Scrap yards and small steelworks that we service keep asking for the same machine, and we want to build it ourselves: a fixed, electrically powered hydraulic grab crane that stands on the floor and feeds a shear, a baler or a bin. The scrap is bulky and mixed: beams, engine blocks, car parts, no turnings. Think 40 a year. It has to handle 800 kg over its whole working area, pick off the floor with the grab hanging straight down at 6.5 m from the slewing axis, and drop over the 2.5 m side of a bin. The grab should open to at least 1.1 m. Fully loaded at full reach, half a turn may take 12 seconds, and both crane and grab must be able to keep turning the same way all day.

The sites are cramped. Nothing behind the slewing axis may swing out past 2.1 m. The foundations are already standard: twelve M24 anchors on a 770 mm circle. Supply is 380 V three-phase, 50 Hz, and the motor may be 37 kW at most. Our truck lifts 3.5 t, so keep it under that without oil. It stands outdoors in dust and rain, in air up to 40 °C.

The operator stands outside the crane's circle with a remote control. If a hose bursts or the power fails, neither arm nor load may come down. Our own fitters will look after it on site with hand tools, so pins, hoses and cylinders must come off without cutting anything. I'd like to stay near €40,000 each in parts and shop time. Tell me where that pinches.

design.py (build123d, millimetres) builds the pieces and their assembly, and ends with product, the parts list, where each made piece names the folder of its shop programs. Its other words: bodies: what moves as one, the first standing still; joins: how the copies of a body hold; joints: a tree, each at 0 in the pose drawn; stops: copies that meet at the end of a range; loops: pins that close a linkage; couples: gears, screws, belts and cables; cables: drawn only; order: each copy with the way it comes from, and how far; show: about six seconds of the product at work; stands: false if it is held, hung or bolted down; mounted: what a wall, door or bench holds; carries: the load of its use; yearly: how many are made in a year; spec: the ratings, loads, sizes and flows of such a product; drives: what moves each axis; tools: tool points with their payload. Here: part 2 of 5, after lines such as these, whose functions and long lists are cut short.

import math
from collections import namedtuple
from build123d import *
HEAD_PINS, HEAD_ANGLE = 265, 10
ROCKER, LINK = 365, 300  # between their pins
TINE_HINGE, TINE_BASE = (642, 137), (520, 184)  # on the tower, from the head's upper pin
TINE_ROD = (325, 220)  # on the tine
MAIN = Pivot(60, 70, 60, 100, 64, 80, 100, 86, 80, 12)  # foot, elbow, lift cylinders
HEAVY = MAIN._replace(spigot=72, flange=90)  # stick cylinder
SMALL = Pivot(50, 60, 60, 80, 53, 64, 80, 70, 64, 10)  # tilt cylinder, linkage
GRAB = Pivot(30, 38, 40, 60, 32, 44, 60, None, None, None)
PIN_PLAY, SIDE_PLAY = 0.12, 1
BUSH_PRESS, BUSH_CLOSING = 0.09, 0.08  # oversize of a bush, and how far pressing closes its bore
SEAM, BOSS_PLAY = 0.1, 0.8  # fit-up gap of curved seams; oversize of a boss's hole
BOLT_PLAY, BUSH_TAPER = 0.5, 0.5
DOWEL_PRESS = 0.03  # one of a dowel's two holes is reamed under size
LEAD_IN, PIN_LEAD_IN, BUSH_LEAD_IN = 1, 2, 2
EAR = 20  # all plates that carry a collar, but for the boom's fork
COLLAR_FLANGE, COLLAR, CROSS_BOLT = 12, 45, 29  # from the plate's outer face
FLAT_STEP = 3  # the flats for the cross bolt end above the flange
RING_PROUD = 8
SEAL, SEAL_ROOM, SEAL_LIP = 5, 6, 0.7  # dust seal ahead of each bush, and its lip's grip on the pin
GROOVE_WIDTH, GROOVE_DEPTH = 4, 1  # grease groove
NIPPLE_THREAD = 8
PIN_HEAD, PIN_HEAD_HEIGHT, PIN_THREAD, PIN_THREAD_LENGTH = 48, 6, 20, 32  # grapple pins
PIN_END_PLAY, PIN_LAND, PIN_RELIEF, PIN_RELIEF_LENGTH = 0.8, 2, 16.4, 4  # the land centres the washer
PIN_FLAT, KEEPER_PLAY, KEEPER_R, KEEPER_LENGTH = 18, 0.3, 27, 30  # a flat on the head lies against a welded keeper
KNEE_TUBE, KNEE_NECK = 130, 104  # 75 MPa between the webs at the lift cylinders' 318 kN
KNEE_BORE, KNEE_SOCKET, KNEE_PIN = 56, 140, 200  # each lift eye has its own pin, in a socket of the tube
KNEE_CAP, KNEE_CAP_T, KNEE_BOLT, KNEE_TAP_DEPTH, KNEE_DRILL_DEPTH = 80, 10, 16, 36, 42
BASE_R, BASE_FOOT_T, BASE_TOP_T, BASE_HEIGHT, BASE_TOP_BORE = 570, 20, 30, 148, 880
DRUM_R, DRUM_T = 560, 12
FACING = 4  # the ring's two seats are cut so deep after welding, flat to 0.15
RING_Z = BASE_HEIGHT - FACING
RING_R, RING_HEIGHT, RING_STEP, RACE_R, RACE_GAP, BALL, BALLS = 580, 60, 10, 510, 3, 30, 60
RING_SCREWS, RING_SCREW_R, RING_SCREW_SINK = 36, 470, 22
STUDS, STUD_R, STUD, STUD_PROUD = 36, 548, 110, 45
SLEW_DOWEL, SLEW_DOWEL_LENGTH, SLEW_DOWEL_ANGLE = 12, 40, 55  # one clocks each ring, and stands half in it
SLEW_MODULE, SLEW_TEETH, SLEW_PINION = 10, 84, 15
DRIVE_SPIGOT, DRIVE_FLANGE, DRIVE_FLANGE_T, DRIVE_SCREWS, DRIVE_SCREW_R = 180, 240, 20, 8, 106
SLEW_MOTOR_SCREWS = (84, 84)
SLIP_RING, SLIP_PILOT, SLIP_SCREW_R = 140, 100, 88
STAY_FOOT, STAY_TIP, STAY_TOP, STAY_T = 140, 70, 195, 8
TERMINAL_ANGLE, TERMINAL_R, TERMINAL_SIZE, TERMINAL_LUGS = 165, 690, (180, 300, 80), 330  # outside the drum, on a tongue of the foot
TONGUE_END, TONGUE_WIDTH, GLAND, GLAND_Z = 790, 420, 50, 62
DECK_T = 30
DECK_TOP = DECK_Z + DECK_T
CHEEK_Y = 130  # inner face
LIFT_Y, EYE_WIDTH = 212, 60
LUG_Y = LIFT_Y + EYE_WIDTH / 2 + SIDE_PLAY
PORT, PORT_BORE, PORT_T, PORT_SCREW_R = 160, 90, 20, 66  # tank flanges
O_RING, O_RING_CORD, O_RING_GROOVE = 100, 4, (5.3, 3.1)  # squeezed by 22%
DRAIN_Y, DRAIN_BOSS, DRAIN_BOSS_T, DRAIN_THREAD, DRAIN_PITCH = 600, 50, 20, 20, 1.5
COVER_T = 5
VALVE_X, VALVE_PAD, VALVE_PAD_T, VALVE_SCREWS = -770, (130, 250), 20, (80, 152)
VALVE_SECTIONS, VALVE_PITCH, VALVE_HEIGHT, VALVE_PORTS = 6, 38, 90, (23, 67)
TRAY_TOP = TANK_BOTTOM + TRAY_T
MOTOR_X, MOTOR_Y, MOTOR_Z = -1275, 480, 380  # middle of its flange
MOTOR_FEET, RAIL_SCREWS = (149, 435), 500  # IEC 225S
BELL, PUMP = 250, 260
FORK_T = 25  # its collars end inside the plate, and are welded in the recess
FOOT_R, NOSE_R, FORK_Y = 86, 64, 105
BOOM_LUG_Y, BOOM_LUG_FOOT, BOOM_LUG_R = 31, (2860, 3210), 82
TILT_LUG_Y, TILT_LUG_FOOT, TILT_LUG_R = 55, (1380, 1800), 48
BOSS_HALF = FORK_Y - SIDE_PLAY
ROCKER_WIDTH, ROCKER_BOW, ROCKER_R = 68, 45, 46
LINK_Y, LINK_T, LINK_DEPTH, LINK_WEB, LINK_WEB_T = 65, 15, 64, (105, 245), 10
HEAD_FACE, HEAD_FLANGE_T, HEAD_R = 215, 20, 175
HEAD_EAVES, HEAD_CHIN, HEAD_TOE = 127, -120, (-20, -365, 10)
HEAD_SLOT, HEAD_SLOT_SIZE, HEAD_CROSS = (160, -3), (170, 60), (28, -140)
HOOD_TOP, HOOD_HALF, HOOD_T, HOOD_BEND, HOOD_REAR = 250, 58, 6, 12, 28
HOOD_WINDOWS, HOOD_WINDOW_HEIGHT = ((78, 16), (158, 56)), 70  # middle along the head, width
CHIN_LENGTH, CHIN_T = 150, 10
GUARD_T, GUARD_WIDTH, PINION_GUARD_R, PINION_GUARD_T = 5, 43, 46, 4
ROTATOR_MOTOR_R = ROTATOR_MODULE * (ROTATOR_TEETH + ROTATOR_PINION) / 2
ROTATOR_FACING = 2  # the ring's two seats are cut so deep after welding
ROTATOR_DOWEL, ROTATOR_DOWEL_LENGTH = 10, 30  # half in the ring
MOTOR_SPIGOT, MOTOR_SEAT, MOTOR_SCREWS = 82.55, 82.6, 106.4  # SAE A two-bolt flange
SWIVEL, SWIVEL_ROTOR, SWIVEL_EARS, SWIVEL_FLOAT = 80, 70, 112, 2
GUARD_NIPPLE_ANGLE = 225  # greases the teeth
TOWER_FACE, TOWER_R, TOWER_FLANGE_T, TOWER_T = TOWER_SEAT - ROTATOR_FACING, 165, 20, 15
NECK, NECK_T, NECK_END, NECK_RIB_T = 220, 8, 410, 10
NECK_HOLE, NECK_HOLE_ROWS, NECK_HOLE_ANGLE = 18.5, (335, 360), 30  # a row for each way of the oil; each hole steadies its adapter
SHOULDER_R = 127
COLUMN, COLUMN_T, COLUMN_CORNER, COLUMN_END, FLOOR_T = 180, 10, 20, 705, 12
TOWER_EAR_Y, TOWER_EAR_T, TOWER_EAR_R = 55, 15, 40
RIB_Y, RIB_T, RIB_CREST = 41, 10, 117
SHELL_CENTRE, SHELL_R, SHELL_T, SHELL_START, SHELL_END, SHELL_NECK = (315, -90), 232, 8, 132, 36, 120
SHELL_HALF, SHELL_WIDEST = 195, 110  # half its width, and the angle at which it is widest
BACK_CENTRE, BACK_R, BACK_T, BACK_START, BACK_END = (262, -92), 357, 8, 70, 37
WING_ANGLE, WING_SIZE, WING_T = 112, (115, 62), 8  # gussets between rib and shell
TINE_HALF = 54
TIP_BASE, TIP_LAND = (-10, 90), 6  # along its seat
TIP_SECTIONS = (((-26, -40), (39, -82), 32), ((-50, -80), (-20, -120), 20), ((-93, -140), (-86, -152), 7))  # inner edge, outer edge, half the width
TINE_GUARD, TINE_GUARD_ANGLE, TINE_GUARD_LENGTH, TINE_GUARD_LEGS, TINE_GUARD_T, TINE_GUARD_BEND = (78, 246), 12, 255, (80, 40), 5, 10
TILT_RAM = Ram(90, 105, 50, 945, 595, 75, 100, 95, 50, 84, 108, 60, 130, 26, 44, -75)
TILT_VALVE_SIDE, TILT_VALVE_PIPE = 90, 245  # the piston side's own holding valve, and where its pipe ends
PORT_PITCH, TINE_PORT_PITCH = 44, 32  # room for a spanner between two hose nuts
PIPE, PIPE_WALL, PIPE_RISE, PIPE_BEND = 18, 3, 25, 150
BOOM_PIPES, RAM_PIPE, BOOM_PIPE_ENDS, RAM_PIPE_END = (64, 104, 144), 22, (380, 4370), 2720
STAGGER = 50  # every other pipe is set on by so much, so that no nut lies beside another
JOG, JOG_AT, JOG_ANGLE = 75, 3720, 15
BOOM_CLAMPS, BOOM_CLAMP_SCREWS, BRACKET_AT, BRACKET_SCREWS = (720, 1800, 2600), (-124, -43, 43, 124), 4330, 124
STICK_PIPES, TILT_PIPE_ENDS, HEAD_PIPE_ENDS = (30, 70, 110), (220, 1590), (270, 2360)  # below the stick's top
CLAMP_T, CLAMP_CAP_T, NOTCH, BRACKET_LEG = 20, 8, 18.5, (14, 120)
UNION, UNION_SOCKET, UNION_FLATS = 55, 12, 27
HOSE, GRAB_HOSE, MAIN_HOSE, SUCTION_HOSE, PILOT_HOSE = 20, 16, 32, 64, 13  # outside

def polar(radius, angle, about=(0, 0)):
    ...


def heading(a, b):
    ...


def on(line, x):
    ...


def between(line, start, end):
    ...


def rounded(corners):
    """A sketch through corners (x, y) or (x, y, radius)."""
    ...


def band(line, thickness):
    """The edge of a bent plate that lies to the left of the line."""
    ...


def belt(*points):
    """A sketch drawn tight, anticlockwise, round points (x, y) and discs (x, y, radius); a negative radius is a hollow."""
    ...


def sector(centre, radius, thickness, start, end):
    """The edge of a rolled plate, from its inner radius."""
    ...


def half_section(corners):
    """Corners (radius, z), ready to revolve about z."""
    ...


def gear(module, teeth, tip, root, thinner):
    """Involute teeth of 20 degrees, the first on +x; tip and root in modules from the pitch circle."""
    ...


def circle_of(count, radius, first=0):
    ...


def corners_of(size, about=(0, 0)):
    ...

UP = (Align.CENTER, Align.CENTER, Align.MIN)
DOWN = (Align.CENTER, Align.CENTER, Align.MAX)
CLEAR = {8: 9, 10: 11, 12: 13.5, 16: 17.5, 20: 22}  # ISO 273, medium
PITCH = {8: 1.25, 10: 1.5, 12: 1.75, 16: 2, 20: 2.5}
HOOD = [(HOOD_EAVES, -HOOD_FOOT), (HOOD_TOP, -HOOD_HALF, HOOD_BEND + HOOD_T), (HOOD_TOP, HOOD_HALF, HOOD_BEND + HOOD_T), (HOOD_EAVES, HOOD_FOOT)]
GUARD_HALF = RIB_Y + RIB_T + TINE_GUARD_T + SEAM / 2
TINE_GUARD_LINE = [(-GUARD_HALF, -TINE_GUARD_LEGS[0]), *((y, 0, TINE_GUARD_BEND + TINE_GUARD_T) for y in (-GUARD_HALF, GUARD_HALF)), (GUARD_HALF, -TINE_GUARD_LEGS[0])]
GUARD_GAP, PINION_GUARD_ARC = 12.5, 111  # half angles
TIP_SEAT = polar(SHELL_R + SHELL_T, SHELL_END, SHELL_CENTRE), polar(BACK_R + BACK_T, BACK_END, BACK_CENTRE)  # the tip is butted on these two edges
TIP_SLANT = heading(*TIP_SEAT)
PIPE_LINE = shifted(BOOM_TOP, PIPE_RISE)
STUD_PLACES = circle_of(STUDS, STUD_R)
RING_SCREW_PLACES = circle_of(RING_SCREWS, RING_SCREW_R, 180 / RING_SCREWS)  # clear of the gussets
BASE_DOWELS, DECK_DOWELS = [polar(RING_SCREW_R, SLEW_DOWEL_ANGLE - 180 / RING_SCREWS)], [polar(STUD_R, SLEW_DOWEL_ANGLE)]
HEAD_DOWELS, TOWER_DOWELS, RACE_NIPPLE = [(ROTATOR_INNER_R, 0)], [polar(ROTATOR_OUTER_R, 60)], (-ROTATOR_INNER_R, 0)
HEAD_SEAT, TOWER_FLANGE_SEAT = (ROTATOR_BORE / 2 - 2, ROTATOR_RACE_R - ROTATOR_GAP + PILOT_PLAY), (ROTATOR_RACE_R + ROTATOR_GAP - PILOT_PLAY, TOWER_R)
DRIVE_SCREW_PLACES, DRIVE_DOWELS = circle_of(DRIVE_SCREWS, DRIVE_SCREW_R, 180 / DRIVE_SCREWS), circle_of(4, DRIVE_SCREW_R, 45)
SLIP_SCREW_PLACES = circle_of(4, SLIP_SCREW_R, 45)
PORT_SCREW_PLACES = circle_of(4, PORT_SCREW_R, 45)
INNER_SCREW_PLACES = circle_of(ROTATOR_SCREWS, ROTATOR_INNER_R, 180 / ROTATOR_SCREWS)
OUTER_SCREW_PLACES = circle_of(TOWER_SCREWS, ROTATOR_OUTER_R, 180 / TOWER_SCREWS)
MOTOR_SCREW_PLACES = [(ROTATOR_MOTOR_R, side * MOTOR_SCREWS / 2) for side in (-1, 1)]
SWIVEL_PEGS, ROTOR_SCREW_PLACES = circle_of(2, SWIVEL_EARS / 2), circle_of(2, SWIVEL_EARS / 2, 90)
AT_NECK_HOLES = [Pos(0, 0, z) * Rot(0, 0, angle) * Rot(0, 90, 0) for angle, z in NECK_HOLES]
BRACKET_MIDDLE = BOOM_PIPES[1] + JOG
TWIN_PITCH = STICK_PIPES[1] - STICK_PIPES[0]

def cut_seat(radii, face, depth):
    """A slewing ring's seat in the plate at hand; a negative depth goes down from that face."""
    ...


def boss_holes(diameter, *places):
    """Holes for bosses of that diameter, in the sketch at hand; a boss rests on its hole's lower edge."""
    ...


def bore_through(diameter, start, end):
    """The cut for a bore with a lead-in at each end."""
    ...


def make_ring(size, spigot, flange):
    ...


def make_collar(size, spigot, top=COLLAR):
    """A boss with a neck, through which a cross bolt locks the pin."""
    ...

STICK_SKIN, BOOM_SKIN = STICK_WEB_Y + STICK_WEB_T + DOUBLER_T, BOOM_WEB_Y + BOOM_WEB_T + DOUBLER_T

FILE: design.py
EYE_INSIDE = LIFT_Y - EYE_WIDTH / 2 - SIDE_PLAY
LIFT_FLANGE, KNEE_SHOULDER = EYE_INSIDE - CHEEK_Y - EAR, BOOM_SKIN + COLLAR_FLANGE
KNEE_END = [(KNEE_NECK / 2 - LEAD_IN, EYE_INSIDE), (KNEE_NECK / 2, EYE_INSIDE - LEAD_IN), (KNEE_NECK / 2, KNEE_SHOULDER + FLAT_STEP), (KNEE_NECK / 2 + FLAT_STEP, KNEE_SHOULDER),
            (KNEE_TUBE / 2 - FLAT_STEP, KNEE_SHOULDER), (KNEE_TUBE / 2, KNEE_SHOULDER - FLAT_STEP)]
TINE_BOSS_FLANGE = TOWER_EAR_Y + TOWER_EAR_T - RIB_Y - RIB_T


def make_main_collar():
    return make_collar(MAIN, EAR)


def make_small_collar():
    return make_collar(SMALL, EAR)


def make_heavy_collar():
    return make_collar(HEAVY, EAR)


def make_main_ring():
    return make_ring(MAIN, EAR, RING_PROUD)


def make_heavy_ring():
    return make_ring(HEAVY, EAR, RING_PROUD)


def make_small_ring():
    return make_ring(SMALL, EAR, RING_PROUD)


def make_knee_boss():
    """One tube right through the boom, with a pin's socket and a neck for its cross bolt at each end."""
    socket, bore, floor = MAIN.pin / 2, KNEE_BORE / 2, EYE_INSIDE - KNEE_SOCKET
    inside = bore_through(MAIN.pin, -EYE_INSIDE, EYE_INSIDE)
    inside[2:2] = [(socket, floor), (bore, floor), (bore, -floor), (socket, -floor)]
    with BuildPart() as boss:
        revolve(half_section([*((r, -z) for r, z in KNEE_END), *KNEE_END[::-1], *inside]), Axis.Z)
        with Locations(Rot(0, 0, 0), Rot(180, 0, 0)):
            with Locations(*[(side * (MAIN.flats + KNEE_NECK) / 2, 0, KNEE_SHOULDER + FLAT_STEP) for side in (-1, 1)]):
                Box(KNEE_NECK, KNEE_NECK, EYE_INSIDE, align=UP, mode=Mode.SUBTRACT)
        cross_holes(MAIN, KNEE_CROSS_BOLTS)
    return boss.part


def make_lift_boss():
    return make_ring(MAIN, EAR, LIFT_FLANGE)


def make_tine_boss():
    return make_ring(GRAB, RIB_T, TINE_BOSS_FLANGE)


def make_tube(size, half, through=False):
    """A boss of thick tube with a seat for a bush and a seal at each end, and a grease nipple between."""
    outside, seat, bore, floor = size.tube / 2, size.bush / 2, size.tube_bore / 2, half - size.bush_length - SEAL_ROOM
    inside = bore_through(size.bush, -half, half)
    if not through:
        inside[2:2] = [(seat, floor), (bore, floor), (bore, -floor), (seat, -floor)]
    with BuildPart() as tube:
        revolve(half_section([(outside - LEAD_IN, -half), (outside, LEAD_IN - half), (outside, half - LEAD_IN), (outside - LEAD_IN, half), *inside]), Axis.Z)
        with Locations(Rot(0, 90, 0)):
            Cylinder(NIPPLE_THREAD / 2, size.tube, align=UP, mode=Mode.SUBTRACT)
    return tube.part


FOOT_HALF, EYE_HALF = CHEEK_Y - SIDE_PLAY, (BOSS_HALF - TILT_RAM.eye_width / 2 - SIDE_PLAY) / 2


def make_foot_boss():
    return make_tube(MAIN, FOOT_HALF)


def make_elbow_boss():
    return make_tube(MAIN, BOSS_HALF)


def make_linkage_boss():
    return make_tube(SMALL, BOSS_HALF)


def make_link_eye():
    return make_tube(SMALL, EYE_HALF, through=True)


def make_tine_hub():
    return make_tube(GRAB, TINE_HALF)


def make_bush(size):
    """Pressed in. Grease comes along the pin from the nipple between the bushes; the groove and its cross holes store it."""
    half, outside, bore = size.bush_length / 2, (size.bush + BUSH_PRESS) / 2, (size.pin + BUSH_CLOSING) / 2
    inside = bore_through(2 * bore, -half, half)
    inside[2:2] = [(bore, GROOVE_WIDTH / 2), (bore + GROOVE_DEPTH, GROOVE_WIDTH / 2), (bore + GROOVE_DEPTH, -GROOVE_WIDTH / 2), (bore, -GROOVE_WIDTH / 2)]
    with BuildPart() as bush:
        revolve(half_section([(outside - BUSH_TAPER, -half), (outside, BUSH_LEAD_IN - half), (outside, half - BUSH_LEAD_IN), (outside - BUSH_TAPER, half), *inside]), Axis.Z)
        Cylinder(GROOVE_WIDTH / 2, 2 * size.bush, rotation=(0, 90, 0), mode=Mode.SUBTRACT)
    return bush.part


def make_main_bush():
    return make_bush(MAIN)


def make_small_bush():
    return make_bush(SMALL)


def make_tine_bush():
    return make_bush(GRAB)


def cross_holes(size, places):
    with Locations(*[(0, 0, z) for z in places]):
        Cylinder((size.bolt + BOLT_PLAY) / 2, size.flange, rotation=(0, 90, 0), mode=Mode.SUBTRACT)


def bolt_places(length, bolts):
    return (PIN_BOLT, length - PIN_BOLT)[:bolts]


def make_pin(size, length, bolts=1):
    """z = 0 is the end by the first cross bolt."""
    with BuildPart() as pin:
        Cylinder((size.pin - PIN_PLAY) / 2, length, align=UP)
        chamfer(pin.edges().filter_by(GeomType.CIRCLE), PIN_LEAD_IN)
        cross_holes(size, bolt_places(length, bolts))
    return pin.part


PIN_BOLT = COLLAR + PIN_LEAD_IN - CROSS_BOLT
COLLARED, RINGED = COLLAR + PIN_LEAD_IN, RING_PROUD + PIN_LEAD_IN  # how far a pin stands out from a plate
FOOT_PIN = 2 * (CHEEK_Y + EAR + COLLARED)
ELBOW_PIN = 2 * (FORK_Y + FORK_T) + COLLARED + RINGED
LIFT_PIN = LUG_Y + EAR + COLLARED - CHEEK_Y
LINKAGE_PIN = 2 * (FORK_Y + EAR + COLLARED)
HEEL_PIN = 2 * (STICK_SKIN + COLLARED)
BOOM_LUG_PIN = 2 * (BOOM_LUG_Y + EAR) + COLLARED + RINGED
TILT_LUG_PIN = 2 * (TILT_LUG_Y + EAR) + COLLARED + RINGED
KNEE_CROSS_BOLTS, KNEE_PIN_BOLT = (-BOOM_SKIN - CROSS_BOLT, BOOM_SKIN + CROSS_BOLT), LUG_Y - BOOM_SKIN - CROSS_BOLT
TINE_PIN = 2 * (TOWER_EAR_Y + TOWER_EAR_T)
PIN_SHOULDER = -TINE_PIN - PIN_END_PLAY
PIN_END, PIN_RELIEF_Z = PIN_SHOULDER - PIN_THREAD_LENGTH, (PIN_SHOULDER - PIN_LAND - PIN_RELIEF_LENGTH, PIN_SHOULDER - PIN_LAND)


def make_foot_pin():
    return make_pin(MAIN, FOOT_PIN, bolts=2)


def make_elbow_pin():
    return make_pin(MAIN, ELBOW_PIN)


def make_lift_pin():
    return make_pin(MAIN, LIFT_PIN)


def make_linkage_pin():
    return make_pin(SMALL, LINKAGE_PIN, bolts=2)


def make_heel_pin():
    return make_pin(HEAVY, HEEL_PIN, bolts=2)


def make_boom_lug_pin():
    return make_pin(HEAVY, BOOM_LUG_PIN)


def make_tilt_lug_pin():
    return make_pin(SMALL, TILT_LUG_PIN)


def make_knee_pin():
    """z = 0 is the end that carries the cap."""
    with BuildPart() as pin:
        Cylinder((MAIN.pin - PIN_PLAY) / 2, KNEE_PIN, align=UP)
        chamfer(pin.edges().filter_by(GeomType.CIRCLE), PIN_LEAD_IN)
        Cylinder(KNEE_BOLT / 2, KNEE_TAP_DEPTH, align=UP, mode=Mode.SUBTRACT)
        Cylinder((KNEE_BOLT - PITCH[KNEE_BOLT]) / 2, KNEE_DRILL_DEPTH, align=UP, mode=Mode.SUBTRACT)
        cross_holes(MAIN, [KNEE_PIN_BOLT])
    return pin.part


def make_knee_cap():
    with BuildPart() as cap:
        Cylinder(KNEE_CAP / 2, KNEE_CAP_T, align=UP)
        Hole(CLEAR[KNEE_BOLT] / 2)
    return cap.part


def make_tine_pin():
    """z = 0 under the head; nut and washer are drawn up on the shoulder, so that they don't bend the ears."""
    head, shank, relief, thread = PIN_HEAD / 2, (GRAB.pin - PIN_PLAY) / 2, PIN_RELIEF / 2, PIN_THREAD / 2
    shoulder, end, (far, near) = PIN_SHOULDER, PIN_END, PIN_RELIEF_Z
    with BuildPart() as pin:
        revolve(half_section([(0, PIN_HEAD_HEIGHT), (head - LEAD_IN, PIN_HEAD_HEIGHT), (head, PIN_HEAD_HEIGHT - LEAD_IN), (head, 0), (shank, 0), (shank, shoulder + LEAD_IN), (shank - LEAD_IN, shoulder),
                              (thread, shoulder), (thread, near), (relief, near), (relief, far), (thread, far), (thread, end + PIN_LEAD_IN), (thread - PIN_LEAD_IN, end), (0, end)]), Axis.Z)
        with Locations((PIN_FLAT, 0, 0)):
            Box(head, PIN_HEAD, PIN_HEAD_HEIGHT, align=(Align.MIN, Align.CENTER, Align.MIN), mode=Mode.SUBTRACT)
    return pin.part


def make_pin_keeper():
    """Welded beside a tine pin's head: the pin turns neither in its ears nor with its nut."""
    with BuildPart() as keeper:
        with BuildSketch():
            Circle(KEEPER_R)
            with Locations((PIN_FLAT + KEEPER_PLAY, 0)):
                Rectangle(KEEPER_R, KEEPER_LENGTH, align=(Align.MIN, Align.CENTER), mode=Mode.INTERSECT)
        extrude(amount=PIN_HEAD_HEIGHT)
    return keeper.part


# ================================================================ Linkage and head
def make_rocker():
    """Bowed, to clear the head's nose when the grapple is curled in."""
    with BuildPart() as rocker:
        with BuildSketch() as outline:
            with BuildLine(mode=Mode.PRIVATE) as bow:
                ThreePointArc((0, 0), (ROCKER / 2, ROCKER_BOW), (ROCKER, 0))
            SlotArc(bow.edge(), ROCKER_WIDTH)
            with Locations((0, 0), (ROCKER, 0)):
                Circle(ROCKER_R)
            fillet(outline.vertices().filter_by(lambda corner: 10 < corner.X < ROCKER - 10 and abs(abs(corner.Y) - ROCKER_R) > 1e-3 and abs(corner.Y) > 1e-3), 40)
            boss_holes(SMALL.spigot, (0, 0), (ROCKER, 0))
        extrude(amount=EAR)
    return rocker.part


def make_link_plate():
    with BuildPart() as plate:
        with BuildSketch():
            with Locations((LINK / 2, 0)):
                Rectangle(LINK - SMALL.tube + 24, LINK_DEPTH)
            with Locations((0, 0), (LINK, 0)):
                Circle(SMALL.tube / 2 + SEAM, mode=Mode.SUBTRACT)
        extrude(amount=LINK_T)
    return plate.part


def make_link_web():
    with BuildPart() as web:
        Box(LINK_WEB[1] - LINK_WEB[0], 2 * LINK_Y, LINK_WEB_T, align=(Align.MIN, Align.CENTER, Align.MIN))
    return web.part


HEAD_NOSE = (0, -HEAD_PINS)


def make_head_side():
    with BuildPart() as side:
        with BuildSketch():
            add(belt((HEAD_FACE, HEAD_CHIN), (HEAD_FACE, HEAD_EAVES), (14, HEAD_EAVES), (0, 0, 56), (-48, -110), (*HEAD_NOSE, 62), HEAD_TOE))
            boss_holes(SMALL.spigot, (0, 0), HEAD_NOSE)
            with Locations(HEAD_SLOT):
                SlotOverall(*HEAD_SLOT_SIZE, rotation=90, mode=Mode.SUBTRACT)
        extrude(amount=EAR)
    return side.part


def make_head_cross():
    with BuildPart() as cross:
        with BuildSketch():
            for angle in (45, -45):
                SlotOverall(78, 8, rotation=angle)
        extrude(amount=4)
    return cross.part


def make_head_chin():
    with BuildPart() as chin:
        Box(CHIN_LENGTH, 2 * FORK_Y, CHIN_T, align=(Align.MIN, Align.CENTER, Align.MIN))
    return chin.part


HOOD_SLOPE = math.dist(HOOD[0], HOOD[1][:2])


def hood_cuts():
    """Windows of one flank: x along the head, y up from the flank's foot."""
    with BuildSketch() as cuts:
        for middle, width in HOOD_WINDOWS:
            with Locations((middle, HOOD_SLOPE / 2 - 6)):
                RectangleRounded(width, HOOD_WINDOW_HEIGHT, 7)
    return cuts.sketch


def make_hood():
    """Covers the rotator's motor; z runs along the grapple's axis."""
    with BuildPart() as hood:
        extrude(Plane.XY.offset(HOOD_REAR) * band(HOOD, HOOD_T), HEAD_FACE - HOOD_REAR)
        for foot, crown in (HOOD[:2], HOOD[:1:-1]):
            flank = Plane((*foot, 0), x_dir=(0, 0, 1), z_dir=(*polar(1, heading(foot, crown) + 90), 0))
            extrude(flank * hood_cuts(), 2 * HOOD_T, both=True, mode=Mode.SUBTRACT)
    return hood.part


def make_head_flange():
    with BuildPart() as flange:
        with BuildSketch():
            Circle(HEAD_R)
            add(rounded([(HEAD_CHIN, -FORK_Y - EAR), (HEAD_EAVES, -FORK_Y - EAR), *HOOD[1:3], (HEAD_EAVES, FORK_Y + EAR), (HEAD_CHIN, FORK_Y + EAR)]))
            Circle(SWIVEL / 2 + SWIVEL_FLOAT, mode=Mode.SUBTRACT)
            with Locations((ROTATOR_MOTOR_R, 0)):
                Circle(MOTOR_SEAT / 2, mode=Mode.SUBTRACT)
        extrude(amount=HEAD_FLANGE_T)
        cut_seat(HEAD_SEAT, HEAD_FLANGE_T, -ROTATOR_FACING)
        for places, diameter in ((INNER_SCREW_PLACES, CLEAR[12]), (HEAD_DOWELS, ROTATOR_DOWEL), (SWIVEL_PEGS, ROTATOR_DOWEL - DOWEL_PRESS), (MOTOR_SCREW_PLACES, 12), ([RACE_NIPPLE], NIPPLE_THREAD)):
            with Locations(*places):
                Hole(diameter / 2)
    return flange.part


GUARD_NIPPLE = Rot(0, 0, GUARD_NIPPLE_ANGLE) * Pos(HEAD_R, 0, GUARD_WIDTH / 2) * Rot(0, 90, 0)


def make_gear_guard():
    with BuildPart() as guard:
        extrude(sector((0, 0), HEAD_R - GUARD_T, GUARD_T, GUARD_GAP, 360 - GUARD_GAP), GUARD_WIDTH)
        with Locations(GUARD_NIPPLE):
            Cylinder(NIPPLE_THREAD / 2, 4 * GUARD_T, mode=Mode.SUBTRACT)
    return guard.part


def make_pinion_guard():
    with BuildPart() as guard:
        extrude(sector((0, 0), PINION_GUARD_R - PINION_GUARD_T, PINION_GUARD_T, -PINION_GUARD_ARC, PINION_GUARD_ARC), GUARD_WIDTH)
    return guard.part


def make_pinion_cap():
    with BuildPart() as cap:
        with BuildSketch():
            Circle(PINION_GUARD_R)
            with Locations((-ROTATOR_MOTOR_R, 0)):
                Circle(HEAD_R - GUARD_T, mode=Mode.SUBTRACT)
        extrude(amount=PINION_GUARD_T)
    return cap.part


# ================================================================ Grapple
def make_tower_flange():
    with BuildPart() as flange:
        with BuildSketch():
            Circle(TOWER_R)
            Circle(SWIVEL_ROTOR / 2 + 1, mode=Mode.SUBTRACT)
        extrude(amount=TOWER_FLANGE_T)
        cut_seat(TOWER_FLANGE_SEAT, 0, ROTATOR_FACING)
        for places, diameter in ((OUTER_SCREW_PLACES, CLEAR[12]), (TOWER_DOWELS, ROTATOR_DOWEL - DOWEL_PRESS), (ROTOR_SCREW_PLACES, 8)):
            with Locations(*places):
                Hole(diameter / 2)
    return flange.part


NECK_START, COLUMN_START = TOWER_FACE + TOWER_FLANGE_T, NECK_END + TOWER_T


def make_tower_neck():
    with BuildPart() as neck:
        with BuildSketch():
            Circle(NECK / 2)
            Circle(NECK / 2 - NECK_T, mode=Mode.SUBTRACT)
        extrude(amount=NECK_END - NECK_START)
        with Locations(*[Pos(0, 0, -NECK_START) * hole for hole in AT_NECK_HOLES]):
            Cylinder(NECK_HOLE / 2, NECK, align=UP, mode=Mode.SUBTRACT)
    return neck.part


def make_neck_rib():
    """Stiffens the flange, and wards scrap off the hose adapters."""
    wall, snipe = NECK / 2, 8
    with BuildPart() as rib:
        extrude(rounded([(NECK_START + snipe, wall), (NECK_END - snipe, wall), (NECK_END, wall + snipe), (NECK_END, SHOULDER_R), (NECK_START + 20, TOWER_R - 5), (NECK_START, TOWER_R - 5), (NECK_START, wall + snipe)]), NECK_RIB_T)
    return rib.part


def make_tower_shoulder():
    with BuildPart() as shoulder:
        Cylinder(SHOULDER_R, TOWER_T, align=UP)
        Hole(60)
    return shoulder.part


def make_tower_column():
    with BuildPart() as column:
        with BuildSketch():
            RectangleRounded(COLUMN, COLUMN, COLUMN_CORNER)
            RectangleRounded(COLUMN - 2 * COLUMN_T, COLUMN - 2 * COLUMN_T, COLUMN_CORNER - COLUMN_T, mode=Mode.SUBTRACT)
        extrude(amount=COLUMN_END - COLUMN_START)
    return column.part


def make_tower_floor():
    with BuildPart() as floor:
        with BuildSketch():
            RectangleRounded(COLUMN - COLUMN_T, COLUMN - COLUMN_T, COLUMN_CORNER - COLUMN_T / 2)
            Circle(10, mode=Mode.SUBTRACT)  # drain
        extrude(amount=FLOOR_T)
    return floor.part


def make_tower_ear():
    face = COLUMN / 2
    with BuildPart() as ear:
        extrude(belt((COLUMN_START + 15, face), (COLUMN_END - 10, face), (*TINE_HINGE, TOWER_EAR_R), (TINE_BASE[0] + 80, TINE_BASE[1] + 20, -35), (*TINE_BASE, TOWER_EAR_R),
                     (COLUMN_START + 15, SHOULDER_R)), TOWER_EAR_T)
        with Locations(TINE_HINGE, TINE_BASE):
            Hole(GRAB.pin / 2)
        chamfer([edge for edge in ear.edges().filter_by(GeomType.CIRCLE) if edge.is_closed], LEAD_IN)
    return ear.part


def shell_edge(radius):
    """Where the shell's straight neck starts and meets the curve, at that radius."""
    curve = polar(radius, SHELL_START, SHELL_CENTRE)
    return polar(SHELL_NECK, SHELL_START + 90, curve), curve


def on_tip_seat(centre, radius):
    """Where an arc about that centre meets the tip's seat."""
    off = math.dist(TIP_SEAT[0], centre) * math.sin(math.radians(heading(centre, TIP_SEAT[0]) - TIP_SLANT))
    return polar(radius, TIP_SLANT + math.degrees(math.asin(off / radius)), centre)


def make_tine_rib():
    inner, outer, hub = SHELL_R + SHELL_T + SEAM, BACK_R - SEAM, GRAB.tube / 2 + 12
    toe, heel = on_tip_seat(SHELL_CENTRE, inner), on_tip_seat(BACK_CENTRE, outer)
    (neck, curve), crest = shell_edge(inner), polar(outer, RIB_CREST, BACK_CENTRE)
    root = [polar(hub, angle) for angle in (140, 220, 310)]
    with BuildPart() as rib:
        with BuildSketch():
            with BuildLine():
                ThreePointArc(*root)
                Polyline(root[-1], neck, curve)
                RadiusArc(curve, toe, inner)
                Line(toe, heel)
                RadiusArc(heel, crest, -outer)
                Line(crest, root[0])
            make_face()
            boss_holes(GRAB.tube, (0, 0))
            boss_holes(GRAB.spigot, TINE_ROD)
        extrude(amount=RIB_T)
    return rib.part


def shell_half_width(along):
    """The leaf's outline in the flat, measured along the middle of the plate from its widest place: two arcs."""
    run = SHELL_ROOT if along < 0 else SHELL_TAPER
    drop = SHELL_HALF - TINE_HALF
    radius = (run**2 + drop**2) / (2 * drop)
    return SHELL_HALF - radius + math.sqrt(radius**2 - along**2)


SHELL_MIDDLE = SHELL_R + SHELL_T / 2
SHELL_FLARE = 70  # how far the leaf runs on into the straight neck
SHELL_ROOT = SHELL_MIDDLE * math.radians(SHELL_START - SHELL_WIDEST) + SHELL_FLARE
SHELL_TAPER = SHELL_MIDDLE * math.radians(SHELL_WIDEST - SHELL_END)

def make_tine_shell():
    """A leaf cut flat and rolled, so that its edges stand square to the plate."""
    curve = shell_edge(SHELL_R)[1]
    flare = SHELL_FLARE - SHELL_ROOT
    with BuildPart() as shell:
        for first, last in ((SHELL_START, SHELL_WIDEST), (SHELL_WIDEST, SHELL_END)):
            for angle in (first + (last - first) * k / 8 for k in range(9)):
                with BuildSketch(Plane((*polar(SHELL_MIDDLE, angle, SHELL_CENTRE), 0), x_dir=(0, 0, 1), z_dir=(*polar(1, angle - 90), 0))):
                    Rectangle(2 * shell_half_width(SHELL_MIDDLE * math.radians(SHELL_WIDEST - angle)), 3 * SHELL_T)
            loft()
        extrude(sector(SHELL_CENTRE, SHELL_R, SHELL_T, SHELL_END - 5, SHELL_START + 5), SHELL_HALF + 10, both=True, mode=Mode.INTERSECT)
        with BuildSketch(Plane((*curve, 0), x_dir=(*polar(1, SHELL_START - 90), 0), z_dir=(*polar(1, SHELL_START), 0))):
            with BuildLine() as edge:
                ThreePointArc(*[(along, shell_half_width(flare + along)) for along in (0, -SHELL_FLARE / 2, -SHELL_FLARE)])
                Line((-SHELL_FLARE, TINE_HALF), (-SHELL_NECK, TINE_HALF))
                mirror(edge.line, Plane.XZ)
                for along, half in ((0, shell_half_width(flare)), (-SHELL_NECK, TINE_HALF)):
                    Line((along, -half), (along, half))
            make_face()
        extrude(amount=SHELL_T)
    return shell.part


def make_shell_gusset():
    width, height = WING_SIZE
    with BuildPart() as gusset:
        extrude(rounded([(10, 0), (width, 0), (width, 8), (8, height), (0, height), (0, 10)]), WING_T)
    return gusset.part


def make_tine_back():
    with BuildPart() as back:
        extrude(sector(BACK_CENTRE, BACK_R, BACK_T, BACK_END, BACK_START), TINE_HALF, both=True)
    return back.part


def make_tine_tip():
    """Its seat lies on y = 0."""
    with BuildPart() as tip:
        for inner, outer, half in ((*[(x, -TIP_LAND) for x in TIP_BASE], TINE_HALF + 2), *TIP_SECTIONS):
            slant, depth = heading(inner, outer), math.dist(inner, outer)
            with BuildSketch(Plane((*polar(depth / 2, slant, inner), 0), x_dir=(*polar(1, slant), 0), z_dir=(*polar(1, slant - 90), 0))):
                RectangleRounded(depth, 2 * half, 5)
        loft()
        extrude(tip.faces().filter_by(Plane.XZ).sort_by(Axis.Y)[-1], TIP_LAND, dir=(0, 1, 0))
    return tip.part


def guard_leg_cut():
    """Tapers the legs, to clear the rod's pin."""
    rear, front = TINE_GUARD_LEGS
    return rounded([(0, -rear), (TINE_GUARD_LENGTH, -rear), (TINE_GUARD_LENGTH, -front)])


def make_tine_guard():
    """A channel over the cylinder's rod; x along it, its top at y = 0."""
    with BuildPart() as guard:
        extrude(Plane.ZY * band(TINE_GUARD_LINE, -TINE_GUARD_T), -TINE_GUARD_LENGTH)
        extrude(guard_leg_cut(), 2 * GUARD_HALF, both=True, mode=Mode.SUBTRACT)
    return guard.part


# ================================================================ Pipes and clamps
def make_bent_pipe(corners, radii):
    with BuildPart() as pipe:
        with BuildLine() as path:
            FilletPolyline(*corners, radius=radii)
        with BuildSketch(Plane(corners[0], z_dir=Vector(corners[1]) - Vector(corners[0]))):
            Circle(PIPE / 2)
            Circle(PIPE / 2 - PIPE_WALL, mode=Mode.SUBTRACT)
        sweep(path=path.wire())
    return pipe.part


def boom_pipe_path(side, stagger=0):
    """Over the knee, and out past the heel near the nose."""
    start, end = (x + stagger for x in BOOM_PIPE_ENDS)
    corners = [(*on(PIPE_LINE, start), 0), (*PIPE_LINE[1][:2], 0), (*on(PIPE_LINE, JOG_AT), 0),
               (*on(PIPE_LINE, JOG_AT + JOG / math.tan(math.radians(JOG_ANGLE))), side * JOG), (*on(PIPE_LINE, end), side * JOG)]
    return corners, [PIPE_LINE[1][2], PIPE_BEND, PIPE_BEND]


RAM_PIPE_PATH = [(*corner[:2], 0) for corner in between(PIPE_LINE, BOOM_PIPE_ENDS[0] + STAGGER, RAM_PIPE_END)], [PIPE_LINE[1][2]]


def make_near_boom_pipe():
    return make_bent_pipe(*boom_pipe_path(1))


def make_far_boom_pipe():
    return make_bent_pipe(*boom_pipe_path(-1))


def make_near_middle_pipe():
    return make_bent_pipe(*boom_pipe_path(1, STAGGER))


def make_far_middle_pipe():
    return make_bent_pipe(*boom_pipe_path(-1, STAGGER))


def make_ram_pipe():
    return make_bent_pipe(*RAM_PIPE_PATH)


def make_straight_pipe(ends):
    with BuildPart() as pipe:
        Cylinder(PIPE / 2, ends[1] - ends[0], align=UP)
        Hole(PIPE / 2 - PIPE_WALL)
    return pipe.part


def make_tilt_pipe():
    return make_straight_pipe(TILT_PIPE_ENDS)


def make_head_pipe():
    return make_straight_pipe(HEAD_PIPE_ENDS)


BOOM_PIPE_PLACES = sorted(side * y for side in (-1, 1) for y in (RAM_PIPE, *BOOM_PIPES))
BRACKET_PIPES = [y - BOOM_PIPES[1] for y in BOOM_PIPES]
SADDLE_TOP = PIPE_RISE + PIPE / 2 - 1  # the cap bears on the pipes, 1 above the saddle
BOOM_SADDLE, TWIN_SADDLE, BRACKET = 2 * BOOM_PIPES[-1] + PIPE + 12, TWIN_PITCH + PIPE + 12, BRACKET_SCREWS + 20


def make_saddle(outline, pipes, screws):
    """Pipes lie in its notches; x across them, y up from the plate that it is welded on."""
    with BuildPart() as saddle:
        with BuildSketch():
            add(outline)
            with Locations(*[(x, PIPE_RISE + NOTCH / 2) for x in pipes]):
                SlotCenterToCenter(PIPE, NOTCH, rotation=90, mode=Mode.SUBTRACT)
        extrude(amount=CLAMP_T)
        with Locations(*[Pos(x, SADDLE_TOP, CLAMP_T / 2) * Rot(-90, 0, 0) for x in screws]):
            Cylinder(8 / 2, 2 * SADDLE_TOP, align=DOWN, mode=Mode.SUBTRACT)
    return saddle.part


def saddle_outline(length):
    return rounded([(-length / 2, 0), (length / 2, 0), (length / 2, SADDLE_TOP), (-length / 2, SADDLE_TOP)])


def pair(span):
    return -span / 2, span / 2


def make_boom_saddle():
    return make_saddle(saddle_outline(BOOM_SADDLE), BOOM_PIPE_PLACES, BOOM_CLAMP_SCREWS)


def make_twin_saddle():
    return make_saddle(saddle_outline(TWIN_SADDLE), pair(TWIN_PITCH), [0])


def make_pipe_bracket():
    wall, end, (leg, drop) = FORK_Y + FORK_T - BRACKET_MIDDLE, BRACKET / 2, BRACKET_LEG
    outline = rounded([(-end, 0), (wall, 0), (wall, -drop), (wall + leg, -drop), (wall + 2 * leg, 0), (end, 0), (end, SADDLE_TOP), (-end, SADDLE_TOP)])
    return make_saddle(outline, BRACKET_PIPES, pair(BRACKET_SCREWS))


def make_clamp_cap(length, screws):
    with BuildPart() as cap:
        with BuildSketch():
            RectangleRounded(length, CLAMP_T + 4, 4)
            with Locations(*[(x, 0) for x in screws]):
                Circle(CLEAR[8] / 2, mode=Mode.SUBTRACT)
        extrude(amount=CLAMP_CAP_T)
    return cap.part


def make_boom_cap():
    return make_clamp_cap(BOOM_SADDLE, BOOM_CLAMP_SCREWS)


def make_twin_cap():
    return make_clamp_cap(TWIN_SADDLE, [0])


def make_bracket_cap():
    return make_clamp_cap(BRACKET + 4, pair(BRACKET_SCREWS))


# ================================================================ Standard parts
ACROSS_FLATS = {8: 13, 10: 16, 12: 18, 16: 24, 20: 30}
HEAD_HEIGHT = {8: 5.3, 10: 6.4, 12: 7.5, 16: 10}
NUT_HEIGHT = {10: 8.4, 12: 10.8, 16: 14.8, 20: 18}
WASHER_T, LUG_T, LUG_LENGTH, PLUG_LENGTH = 3, 2, 30, 18


def hexagon(flats):
    with BuildSketch() as sketch:
        RegularPolygon(flats / 2, 6, major_radius=False)
    return sketch.sketch


def make_bolt(thread, length):
    with BuildPart() as bolt:
        extrude(hexagon(ACROSS_FLATS[thread]), HEAD_HEIGHT[thread])
        Cylinder(thread / 2, length, align=DOWN)
    return bolt.part


def make_cap_screw(thread, length):
    with BuildPart() as screw:
        Cylinder(ACROSS_FLATS[thread] / 2, thread, align=UP)
        Cylinder(thread / 2, length, align=DOWN)
        extrude(Plane.XY.offset(thread / 2) * hexagon({8: 6, 12: 10, 20: 17}[thread]), thread, mode=Mode.SUBTRACT)
    return screw.part


def make_nut(thread, insert=False):
    with BuildPart() as nut:
        extrude(hexagon(ACROSS_FLATS[thread]), NUT_HEIGHT[thread])
        if insert:
            Cylinder(0.47 * ACROSS_FLATS[thread], NUT_HEIGHT[thread] + 0.3 * thread, align=UP)
        Hole(thread / 2)
    return nut.part


def make_washer():
    with BuildPart() as washer:
        Cylinder(37 / 2, WASHER_T, align=UP)
        Hole(21 / 2)
    return washer.part


def make_o_ring():
    with BuildPart() as ring:
        Torus((O_RING + O_RING_CORD) / 2, O_RING_CORD / 2)
    return ring.part


def make_drain_plug():
    with BuildPart() as plug:
        extrude(hexagon(19), 14)
        Cylinder(14, 4, align=UP)
        Cylinder(DRAIN_THREAD / 2, PLUG_LENGTH, align=DOWN)
    return plug.part


def make_earth_lug():
    """Its barrel points to -x."""
    with BuildPart() as lug:
        extrude(belt((0, 0, 8), (-LUG_LENGTH / 2, 0, 4)), LUG_T)
        with Locations(Pos(-12, 0, 4.5) * Rot(0, -90, 0)):
            Cylinder(4, LUG_LENGTH - 12, align=UP)
        Hole(8.4 / 2)
    return lug.part


def make_stud():
    with BuildPart() as stud:
        Cylinder(20 / 2, STUD, align=DOWN)
    return stud.part


def make_dowel(diameter, length):
    with BuildPart() as dowel:
        Cylinder(diameter / 2, length, align=UP)
        chamfer(dowel.edges().filter_by(GeomType.CIRCLE), diameter / 10)
    return dowel.part


def make_nipple():
    """DIN 71412 A, with its taper thread to -z."""
    with BuildPart() as nipple:
        extrude(hexagon(9), 3)
        revolve(half_section([(0, -6), (4, -6), (4, 0), (2.4, 3), (2.4, 6), (3.25, 7.5), (2.2, 10), (0, 10)]), Axis.Z)
    return nipple.part


def make_dust_seal(size):
    pin, seat = (size.pin - PIN_PLAY) / 2, size.bush / 2
    with BuildPart() as seal:
        revolve(half_section([(pin + 1.5, 0), (seat, 0), (seat, SEAL), (seat - 1.5, SEAL), (seat - 1.5, 2), (pin + 0.5, SEAL), (pin - SEAL_LIP, SEAL - 0.5), (pin - SEAL_LIP, SEAL - 1.5)]), Axis.Z)
    return seal.part


def make_union():
    """A weld nipple with the hose's swivel nut and ferrule; the pipe's end lies at z = 0."""
    with BuildPart() as union:
        Cylinder(12, UNION - UNION_SOCKET, align=UP)
        Cylinder(12, UNION_SOCKET, align=DOWN)
        extrude(Plane.XY.offset(4) * hexagon(UNION_FLATS), 18)
        Cylinder(PIPE / 2 + 0.05, UNION_SOCKET, align=DOWN, mode=Mode.SUBTRACT)
        Hole(PIPE / 2 - PIPE_WALL)
    return union.part


# ================================================================ Bought units
def barrel_end(ram):
    return ram.cap + ram.stroke + ram.piston + ram.gland


def nipple_on(ram):
    """Each eye has a grease nipple, square to the cylinder's line."""
    return Pos(0, ram.eye / 2) * Rot(-90, 0, 0)


def eye_holes(ram):
    Hole(ram.pin / 2)
    with Locations(nipple_on(ram)):
        Cylinder(NIPPLE_THREAD / 2, ram.eye / 2, align=DOWN, mode=Mode.SUBTRACT)


def make_barrel(ram):
    """Base eye at the origin, barrel along x, with gland, holding valve and the pipe to the rod side."""
    outside, end, cap = ram.barrel / 2, barrel_end(ram), ram.cap - 0.22 * ram.bore
    gland, pipe, block = end - ram.gland, outside + 0.16 * ram.bore, 0.6 * ram.bore
    with BuildPart() as barrel:
        revolve(rounded([(cap, 0), (cap, outside - 8), (cap + 8, outside), (end - 0.4 * ram.gland, outside), (end - 0.4 * ram.gland, outside + 3), (end - 10, outside + 3), (end - 10, ram.rod / 2 + 10),
                         (end, ram.rod / 2 + 10), (end, ram.rod / 2 + 0.1), (gland, ram.rod / 2 + 0.1), (gland, ram.bore / 2), (ram.cap, ram.bore / 2), (ram.cap, 0)]), Axis.X)
        Cylinder(ram.eye / 2, ram.base_width)
        Box(cap + 1, ram.eye - 16, min(ram.base_width - 12, ram.rod), align=(Align.MIN, Align.CENTER, Align.CENTER))
        eye_holes(ram)
        with Locations(Rot(ram.side, 0, 0)):
            with Locations((ram.block, (outside + ram.bore / 2) / 2, 0)):
                Box(1.3 * block, ram.rise + (outside - ram.bore / 2) / 2, ram.wide, align=(Align.CENTER, Align.MIN, Align.CENTER))
            with Locations((gland - 10, outside - 4, 0)):
                Box(0.35 * ram.bore, 0.27 * ram.bore + 4, 0.35 * ram.bore, align=(Align.CENTER, Align.MIN, Align.CENTER))
            for start, stop in ((ram.block, gland - 10), (ram.cap, ram.block)):
                with Locations(((start + stop) / 2, pipe, 0)):
                    Cylinder(0.09 * ram.bore, abs(stop - start), rotation=(0, 90, 0))
            with Locations((ram.cap + 5, outside - 4, 0)):
                Box(0.35 * ram.bore, 0.27 * ram.bore + 4, 0.35 * ram.bore, align=(Align.CENTER, Align.MIN, Align.CENTER))
        with Locations(*[Pos(end - 10, *place) * Rot(0, 90, 0) for place in circle_of(8, (outside + ram.rod / 2 + 13) / 2)]):
            Cylinder(0.07 * ram.bore, 5, align=UP)  # gland screws
    return barrel.part


TILT_VALVE_R = TILT_RAM.barrel / 2 + TILT_RAM.rise / 2


def make_tilt_barrel():
    """The load may hang on either side of this piston, so the base port has a holding valve too; a pilot tube under the barrel links the two."""
    ram = TILT_RAM
    with BuildPart() as barrel:
        add(make_barrel(ram))
        with Locations(Rot(TILT_VALVE_SIDE, 0, 0)):
            with Locations((ram.cap + 40, ram.barrel / 2 - 4, 0)):
                Box(60, ram.rise + 4, 36, align=(Align.CENTER, Align.MIN, Align.CENTER))
            with Locations(Pos(TILT_VALVE_PIPE, TILT_VALVE_R, 0) * Rot(0, 90, 0)):
                Cylinder(PIPE / 2, TILT_VALVE_PIPE - ram.cap - 40, align=DOWN)
                Cylinder(UNION_FLATS / 2 + 1, 20, align=DOWN)
        with BuildSketch(Plane(Rot(TILT_VALVE_SIDE, 0, 0))):
            with Locations((ram.block, ram.barrel / 2 + 5)):
                Circle(3)
        revolve(axis=Axis.X, revolution_arc=360 + ram.side - TILT_VALVE_SIDE)
    return barrel.part


def eye_neck(ram):
    return ram.eye / 2 + 0.4 * ram.rod


def piston_seal_at(ram):
    return ram.cap - ram.closed + 0.65 * ram.piston


def make_rod(ram):
    """Rod, piston and piston nut; the origin is the pin of the rod's eye."""
    nut, piston, seal = ram.cap - ram.closed, ram.bore / 2 - 0.1, piston_seal_at(ram)
    face, back = nut + 0.3 * ram.piston, nut + ram.piston
    with BuildPart() as rod:
        revolve(rounded([(nut, 0), (nut, 0.6 * ram.rod), (face, 0.6 * ram.rod), (face, piston), (seal - 5, piston), (seal - 5, piston - 6), (seal + 5, piston - 6), (seal + 5, piston), (back, piston),
                         (back, ram.rod / 2), (-eye_neck(ram), ram.rod / 2), (-eye_neck(ram), 0)]), Axis.X)
    return rod.part


def make_piston_seal(ram):
    seal, piston = piston_seal_at(ram), ram.bore / 2 - 0.1
    with BuildPart() as ring:
        revolve(rounded([(seal - 5, piston - 6), (seal + 5, piston - 6), (seal + 5, ram.bore / 2), (seal - 5, ram.bore / 2)]), Axis.X)
    return ring.part


def make_rod_eye(ram):
    with BuildPart() as eye:
        Cylinder(ram.eye / 2, ram.eye_width)
        with Locations(Rot(0, -90, 0)):
            Cylinder(ram.rod / 2 + 2, eye_neck(ram), align=UP)
        eye_holes(ram)
    return eye.part


def race(radius, z, ball):
    """A four-point raceway"""
    with BuildSketch(Plane.XZ) as groove:
        with Locations((radius, z)):
            RegularPolygon(ball / 2 + 0.4, 8, major_radius=False, rotation=22.5)
    return groove.sketch


STUD_DEPTH = STUD - STUD_PROUD - DECK_T + FACING + 5
RACE_Z = (RING_HEIGHT + RING_STEP) / 2


def make_inner_ring():
    with BuildPart() as ring:
        Cylinder(RACE_R - RACE_GAP, RING_HEIGHT, align=UP)
        chamfer(ring.edges().sort_by(Axis.Z)[0], LEAD_IN)
        revolve(race(RACE_R, RACE_Z, BALL), Axis.Z, mode=Mode.SUBTRACT)
        extrude(gear(SLEW_MODULE, SLEW_TEETH, 1.3, 0.7, -0.8), RING_HEIGHT, mode=Mode.SUBTRACT)
        with Locations(*[(x, y, RING_HEIGHT) for x, y in RING_SCREW_PLACES]):
            CounterBoreHole(CLEAR[20] / 2, 33 / 2, RING_SCREW_SINK)
        with Locations(*BASE_DOWELS):
            Cylinder(SLEW_DOWEL / 2, SLEW_DOWEL_LENGTH / 2, align=UP, mode=Mode.SUBTRACT)
    return ring.part


def make_outer_ring():
    with BuildPart() as ring:
        with Locations((0, 0, RING_STEP)):
            Cylinder(RING_R, RING_HEIGHT, align=UP)
            Hole(RACE_R + RACE_GAP)
        chamfer(ring.edges().group_by(Axis.Z)[-1], LEAD_IN)
        revolve(race(RACE_R, RACE_Z, BALL), Axis.Z, mode=Mode.SUBTRACT)
        with Locations(*[(x, y, RING_STEP + RING_HEIGHT) for x, y in STUD_PLACES]):
            Cylinder(20 / 2, STUD_DEPTH, align=DOWN, mode=Mode.SUBTRACT)
        with Locations(*[(x, y, RING_STEP + RING_HEIGHT) for x, y in DECK_DOWELS]):
            Cylinder((SLEW_DOWEL - DOWEL_PRESS) / 2, SLEW_DOWEL_LENGTH / 2, align=DOWN, mode=Mode.SUBTRACT)
        with Locations(*[Rot(0, 0, angle) * Pos(RING_R, 0, RACE_Z) * Rot(0, 90, 0) for angle in RING_NIPPLES]):
            Cylinder(NIPPLE_THREAD / 2, 12, align=DOWN, mode=Mode.SUBTRACT)
    return ring.part


RING_NIPPLES = (-63, 27, 117, 207)


def make_balls(radius, ball, count):
    """The balls in their cage"""
    r, flat = ball / 2, 0.15 * ball
    one = revolve(half_section([(0, -r), (flat, -r), (r, -flat), (r, flat), (flat, r), (0, r)]), Axis.Z)
    with BuildPart() as balls:
        revolve(half_section([(radius - 1, -flat / 2), (radius + 1, -flat / 2), (radius + 1, flat / 2), (radius - 1, flat / 2)]), Axis.Z)
        with PolarLocations(radius, count, 180 / count):
            add(one)
    return balls.part


def make_ring_seal():
    """Stretched on the inner ring; its lip presses on the outer ring's underside."""
    heel, lip = RACE_R - RACE_GAP - SEAL_LIP, RING_STEP + SEAL_LIP
    with BuildPart() as seal:
        revolve(half_section([(heel, FACING + 1), (RACE_R + 10, lip - 3), (RACE_R + 10, lip), (heel, RING_STEP - 2)]), Axis.Z)
    return seal.part


DRIVE_SHAFT, DRIVE_GEARBOX, DRIVE_BRAKE, DRIVE_TOP = 70, 185, 245, 360  # the shaft's diameter, then heights above the deck
SLEW_MOTOR_FLANGE, BRAKE_TAP_DEPTH = 16, 24
PINION_TOP, PINION_FACE = RING_Z + RING_HEIGHT - DECK_TOP, RING_HEIGHT - 5


def make_slew_gearbox():
    """Two planetary stages and the disc brake, standing on the deck."""
    body = DRIVE_SPIGOT / 2
    with BuildPart() as gearbox:
        revolve(half_section([(DRIVE_SHAFT / 2 + 0.1, 2 - DECK_T), (body, 2 - DECK_T), (body, 0), (DRIVE_FLANGE / 2, 0), (DRIVE_FLANGE / 2, DRIVE_FLANGE_T), (body - 12, DRIVE_FLANGE_T), (body - 12, 75), (body, 87),
                              (body, DRIVE_GEARBOX), (body - 15, DRIVE_GEARBOX), (body - 15, DRIVE_BRAKE), (0, DRIVE_BRAKE), (0, DRIVE_GEARBOX - 10), (body - 14, DRIVE_GEARBOX - 10), (body - 14, 95),
                              (DRIVE_SHAFT / 2 + 0.1, 95)]), Axis.Z)
        for places, diameter in ((DRIVE_SCREW_PLACES, CLEAR[12]), (DRIVE_DOWELS, SLEW_DOWEL)):
            with Locations(*places):
                Hole(diameter / 2)
        with Locations(*[(x, y, DRIVE_BRAKE) for x, y in corners_of(SLEW_MOTOR_SCREWS)]):
            Cylinder(12 / 2, BRAKE_TAP_DEPTH, align=DOWN, mode=Mode.SUBTRACT)
    return gearbox.part


def make_slew_motor():
    """Orbital motor with its crossover relief and make-up valves."""
    with BuildPart() as motor:
        with Locations((0, 0, DRIVE_BRAKE)):
            Box(104, 104, SLEW_MOTOR_FLANGE, align=UP)
            Cylinder(45, DRIVE_TOP - DRIVE_BRAKE, align=UP)
        with Locations((-52, 0, DRIVE_BRAKE + 24)):
            Box(40, 56, PORT_PITCH + 32, align=UP)
        with Locations(*corners_of(SLEW_MOTOR_SCREWS)):
            Cylinder(CLEAR[12] / 2, DRIVE_TOP, align=UP, mode=Mode.SUBTRACT)
    return motor.part


def make_slew_pinion():
    """Pinion, output shaft and planet carrier."""
    with BuildPart() as pinion:
        extrude(Plane.XY.offset(PINION_TOP - PINION_FACE) * gear(SLEW_MODULE, SLEW_PINION, 1, 1.25, 0.8), PINION_FACE)
        revolve(half_section([(0, PINION_TOP), (DRIVE_SHAFT / 2, PINION_TOP), (DRIVE_SHAFT / 2, 95.1), (68, 95.1), (68, DRIVE_GEARBOX - 10.5), (0, DRIVE_GEARBOX - 10.5)]), Axis.Z)
    return pinion.part


SLIP_FLANGE, SLIP_TOP, SLIP_STEM, SLIP_FOOT = 12, DECK_TOP + 190, 76, STAY_TOP - 18


def make_slip_core():
    """The standing half: the stack of copper rings, on a stem whose slot straddles the stay."""
    with BuildPart() as core:
        with Locations((0, 0, SLIP_FOOT)):
            Cylinder(SLIP_STEM / 2, SLIP_TOP - SLIP_FOOT - 12, align=UP)
            Box(SLIP_RING, STAY_T + 1, STAY_TOP - SLIP_FOOT + 4, align=UP, mode=Mode.SUBTRACT)
        with Locations(*[(0, 0, DECK_TOP + 4.1 + 25 * k) for k in range(7)]):
            Cylinder(50, 16, align=UP)
    return core.part


def make_slip_housing():
    """The turning half, with the brushes; its flange stands on the deck."""
    outside, stem, rim, low = SLIP_RING / 2, SLIP_STEM / 2 + 0.1, SLIP_SCREW_R + 14, DECK_TOP - 20
    with BuildPart() as housing:
        revolve(half_section([(stem, low), (SLIP_PILOT / 2, low), (SLIP_PILOT / 2, DECK_TOP), (rim, DECK_TOP), (rim, DECK_TOP + SLIP_FLANGE), (outside, DECK_TOP + SLIP_FLANGE), (outside, SLIP_TOP), (0, SLIP_TOP),
                              (0, SLIP_TOP - 11.9), (outside - 4, SLIP_TOP - 11.9), (outside - 4, DECK_TOP + 4), (stem, DECK_TOP + 4)]), Axis.Z)
        with Locations(*SLIP_SCREW_PLACES):
            Cylinder(CLEAR[8] / 2, SLIP_TOP, align=UP, mode=Mode.SUBTRACT)
    return housing.part


def make_terminal_box():
    """Its lid looks up; the gland toward the slew axis passes the drum, and the one outward takes the site's cable."""
    depth, width, height = TERMINAL_SIZE
    with BuildPart() as box:
        Box(40, TERMINAL_LUGS + 24, 10, align=UP)
        Box(depth, width, height - 8, align=UP)
        with Locations((0, 0, height - 8)):
            Box(depth + 4, width + 4, 8, align=UP)
        with Locations(Pos(0, 0, GLAND_Z - BASE_FOOT_T) * Rot(0, 90, 0)):
            Cylinder(GLAND / 2 - 1, TERMINAL_R - DRUM_R + DRUM_T + 5, align=DOWN)
            Cylinder(GLAND / 2, depth / 2 + 30, align=UP)
        with GridLocations(0, TERMINAL_LUGS, 1, 2):
            Hole(CLEAR[8] / 2)
    return box.part


MOTOR_SHAFT, PUMP_SHAFT = 140, 170  # where the two shafts end, from the motor's flange


def make_motor():
    """IEC 225S, foot and flange; z runs from the flange to the fan."""
    height = 225
    with BuildPart() as motor:
        revolve(half_section([(0, -MOTOR_SHAFT), (30, -MOTOR_SHAFT), (30, 0), (225, 0), (225, 20), (170, 20), (190, 70), (190, 540), (215, 540), (215, 700, 50), (0, 700)]), Axis.Z)
        with Locations((0, 0, 85)):
            with PolarLocations(200, 13, 0, 180, endpoint=True):
                Box(30, 8, 440, align=UP)
        with Locations(*[(side * 178, 20 - height, sum(MOTOR_FEET) / 2) for side in (-1, 1)]):
            Box(76, 40, 370)
        with Locations(*[(side * 150, -140, sum(MOTOR_FEET) / 2) for side in (-1, 1)]):
            Box(24, 100, 330)
        with Locations((-230, -20, 280)):
            Box(100, 170, 170)  # terminal box
    return motor.part


RAIL_HEIGHT = MOTOR_Z - 225 - TRAY_TOP


def make_damping_rail():
    with BuildPart() as rail:
        Box(RAIL_SCREWS + 40, 60, 10, align=UP)
        Box(RAIL_SCREWS - 60, 60, RAIL_HEIGHT, align=UP)
        with GridLocations(RAIL_SCREWS, 0, 2, 1):
            Hole(CLEAR[16] / 2)
    return rail.part


def make_bell_housing():
    with BuildPart() as bell:
        revolve(half_section([(225, 0), (225, -20), (175, -20), (120, -BELL), (60, -BELL), (60, 18 - BELL), (112, 18 - BELL), (167, 0)]), Axis.Z)
    return bell.part


def make_coupling():
    with BuildPart() as coupling:
        revolve(half_section([(30, -70), (52, -70), (52, -130), (68, -130), (68, -180), (52, -180), (52, -228), (20, -228), (20, -PUMP_SHAFT), (0, -PUMP_SHAFT), (0, -MOTOR_SHAFT), (30, -MOTOR_SHAFT)]), Axis.Z)
    return coupling.part


def make_pump():
    with BuildPart() as pump:
        revolve(half_section([(0, -PUMP_SHAFT), (20, -PUMP_SHAFT), (20, -BELL), (110, -BELL), (110, -BELL - 20), (0, -BELL - 20)]), Axis.Z)
        with BuildSketch(Plane.XY.offset(-BELL - PUMP)):
            RectangleRounded(190, 190, 40)
        extrude(amount=PUMP - 20)
        with Locations((0, 115, 70 - BELL - PUMP)):
            Box(110, 40, 60)  # power and load-sensing regulator
    return pump.part


VALVE_BODY, VALVE_INLET, INLET_Y, INLET_HEIGHT, PORT_STEMS = 110, 60, 55, 42, (25, 70)
VALVE_PORT_Y = [VALVE_PITCH * (k - (VALVE_SECTIONS - 1) / 2) for k in range(VALVE_SECTIONS)]
BRAKE_VALVE = (28, 90, 22)


def work_port(section, row):
    """The end of a port's fitting; long and short ones alternate, so that each nut has room for its spanner."""
    return Pos(VALVE_BODY / 2 + PORT_STEMS[(section + row) % 2], VALVE_PORT_Y[section], VALVE_PORTS[row]) * Rot(0, 90, 0)


def make_valve_bank():
    """Six spool sections with their solenoids; behind them the inlet with main relief and pressure sensor, on top the brake's valve."""
    with BuildPart() as bank:
        Box(VALVE_BODY, VALVE_PAD[1], VALVE_HEIGHT, align=UP)
        with Locations((-VALVE_BODY / 2, 0, 0)):
            Box(VALVE_INLET, 2 * INLET_Y + 60, INLET_HEIGHT, align=(Align.MAX, Align.CENTER, Align.MIN))
        with Locations(*[(-VALVE_BODY / 2, y, VALVE_HEIGHT) for y in VALVE_PORT_Y]):
            Box(50, VALVE_PITCH - 4, 44, align=(Align.MAX, Align.CENTER, Align.MAX))
        with Locations((VALVE_BODY / 2, 0, VALVE_HEIGHT)):
            Box(*BRAKE_VALVE, align=(Align.MAX, Align.CENTER, Align.MIN))
        ports = [work_port(section, row) for section in range(VALVE_SECTIONS) for row in (0, 1)]
        with Locations(*ports):
            Cylinder(PIPE / 2, PORT_STEMS[1], align=DOWN)
        extrude([port * hexagon(UNION_FLATS).face() for port in ports], -18)
        with Locations(*corners_of(VALVE_SCREWS)):
            Hole(CLEAR[8] / 2)
    return bank.part


def make_flanged(corners):
    """A fitting on a tank flange, from its half section."""
    with BuildPart() as fitting:
        revolve(half_section(corners), Axis.Z)
        with Locations(*PORT_SCREW_PLACES):
            Hole(CLEAR[8] / 2)
    return fitting.part


def make_return_filter():
    return make_flanged([(0, -250), (42, -250), (42, 0), (PORT / 2, 0), (PORT / 2, COVER_T), (46, COVER_T), (46, 85, 10), (0, 85)])


def make_filler():
    return make_flanged([(0, -260), (8, -260), (8, -110), (35, -110), (35, 0), (PORT / 2, 0), (PORT / 2, COVER_T), (28, COVER_T), (28, 30), (42, 30), (42, 65, 12), (0, 65)])


def make_suction_valve():
    return make_flanged([(25, -130), (42, -130), (42, 0), (PORT / 2, 0), (PORT / 2, COVER_T), (46, COVER_T), (46, 60), (SUCTION_HOSE / 2, 60), (SUCTION_HOSE / 2, 80), (25, 80)])


COOLER_GAP, COOLER_HEADER, COOLER_LOW, FAN = 40, 40, -20, 255
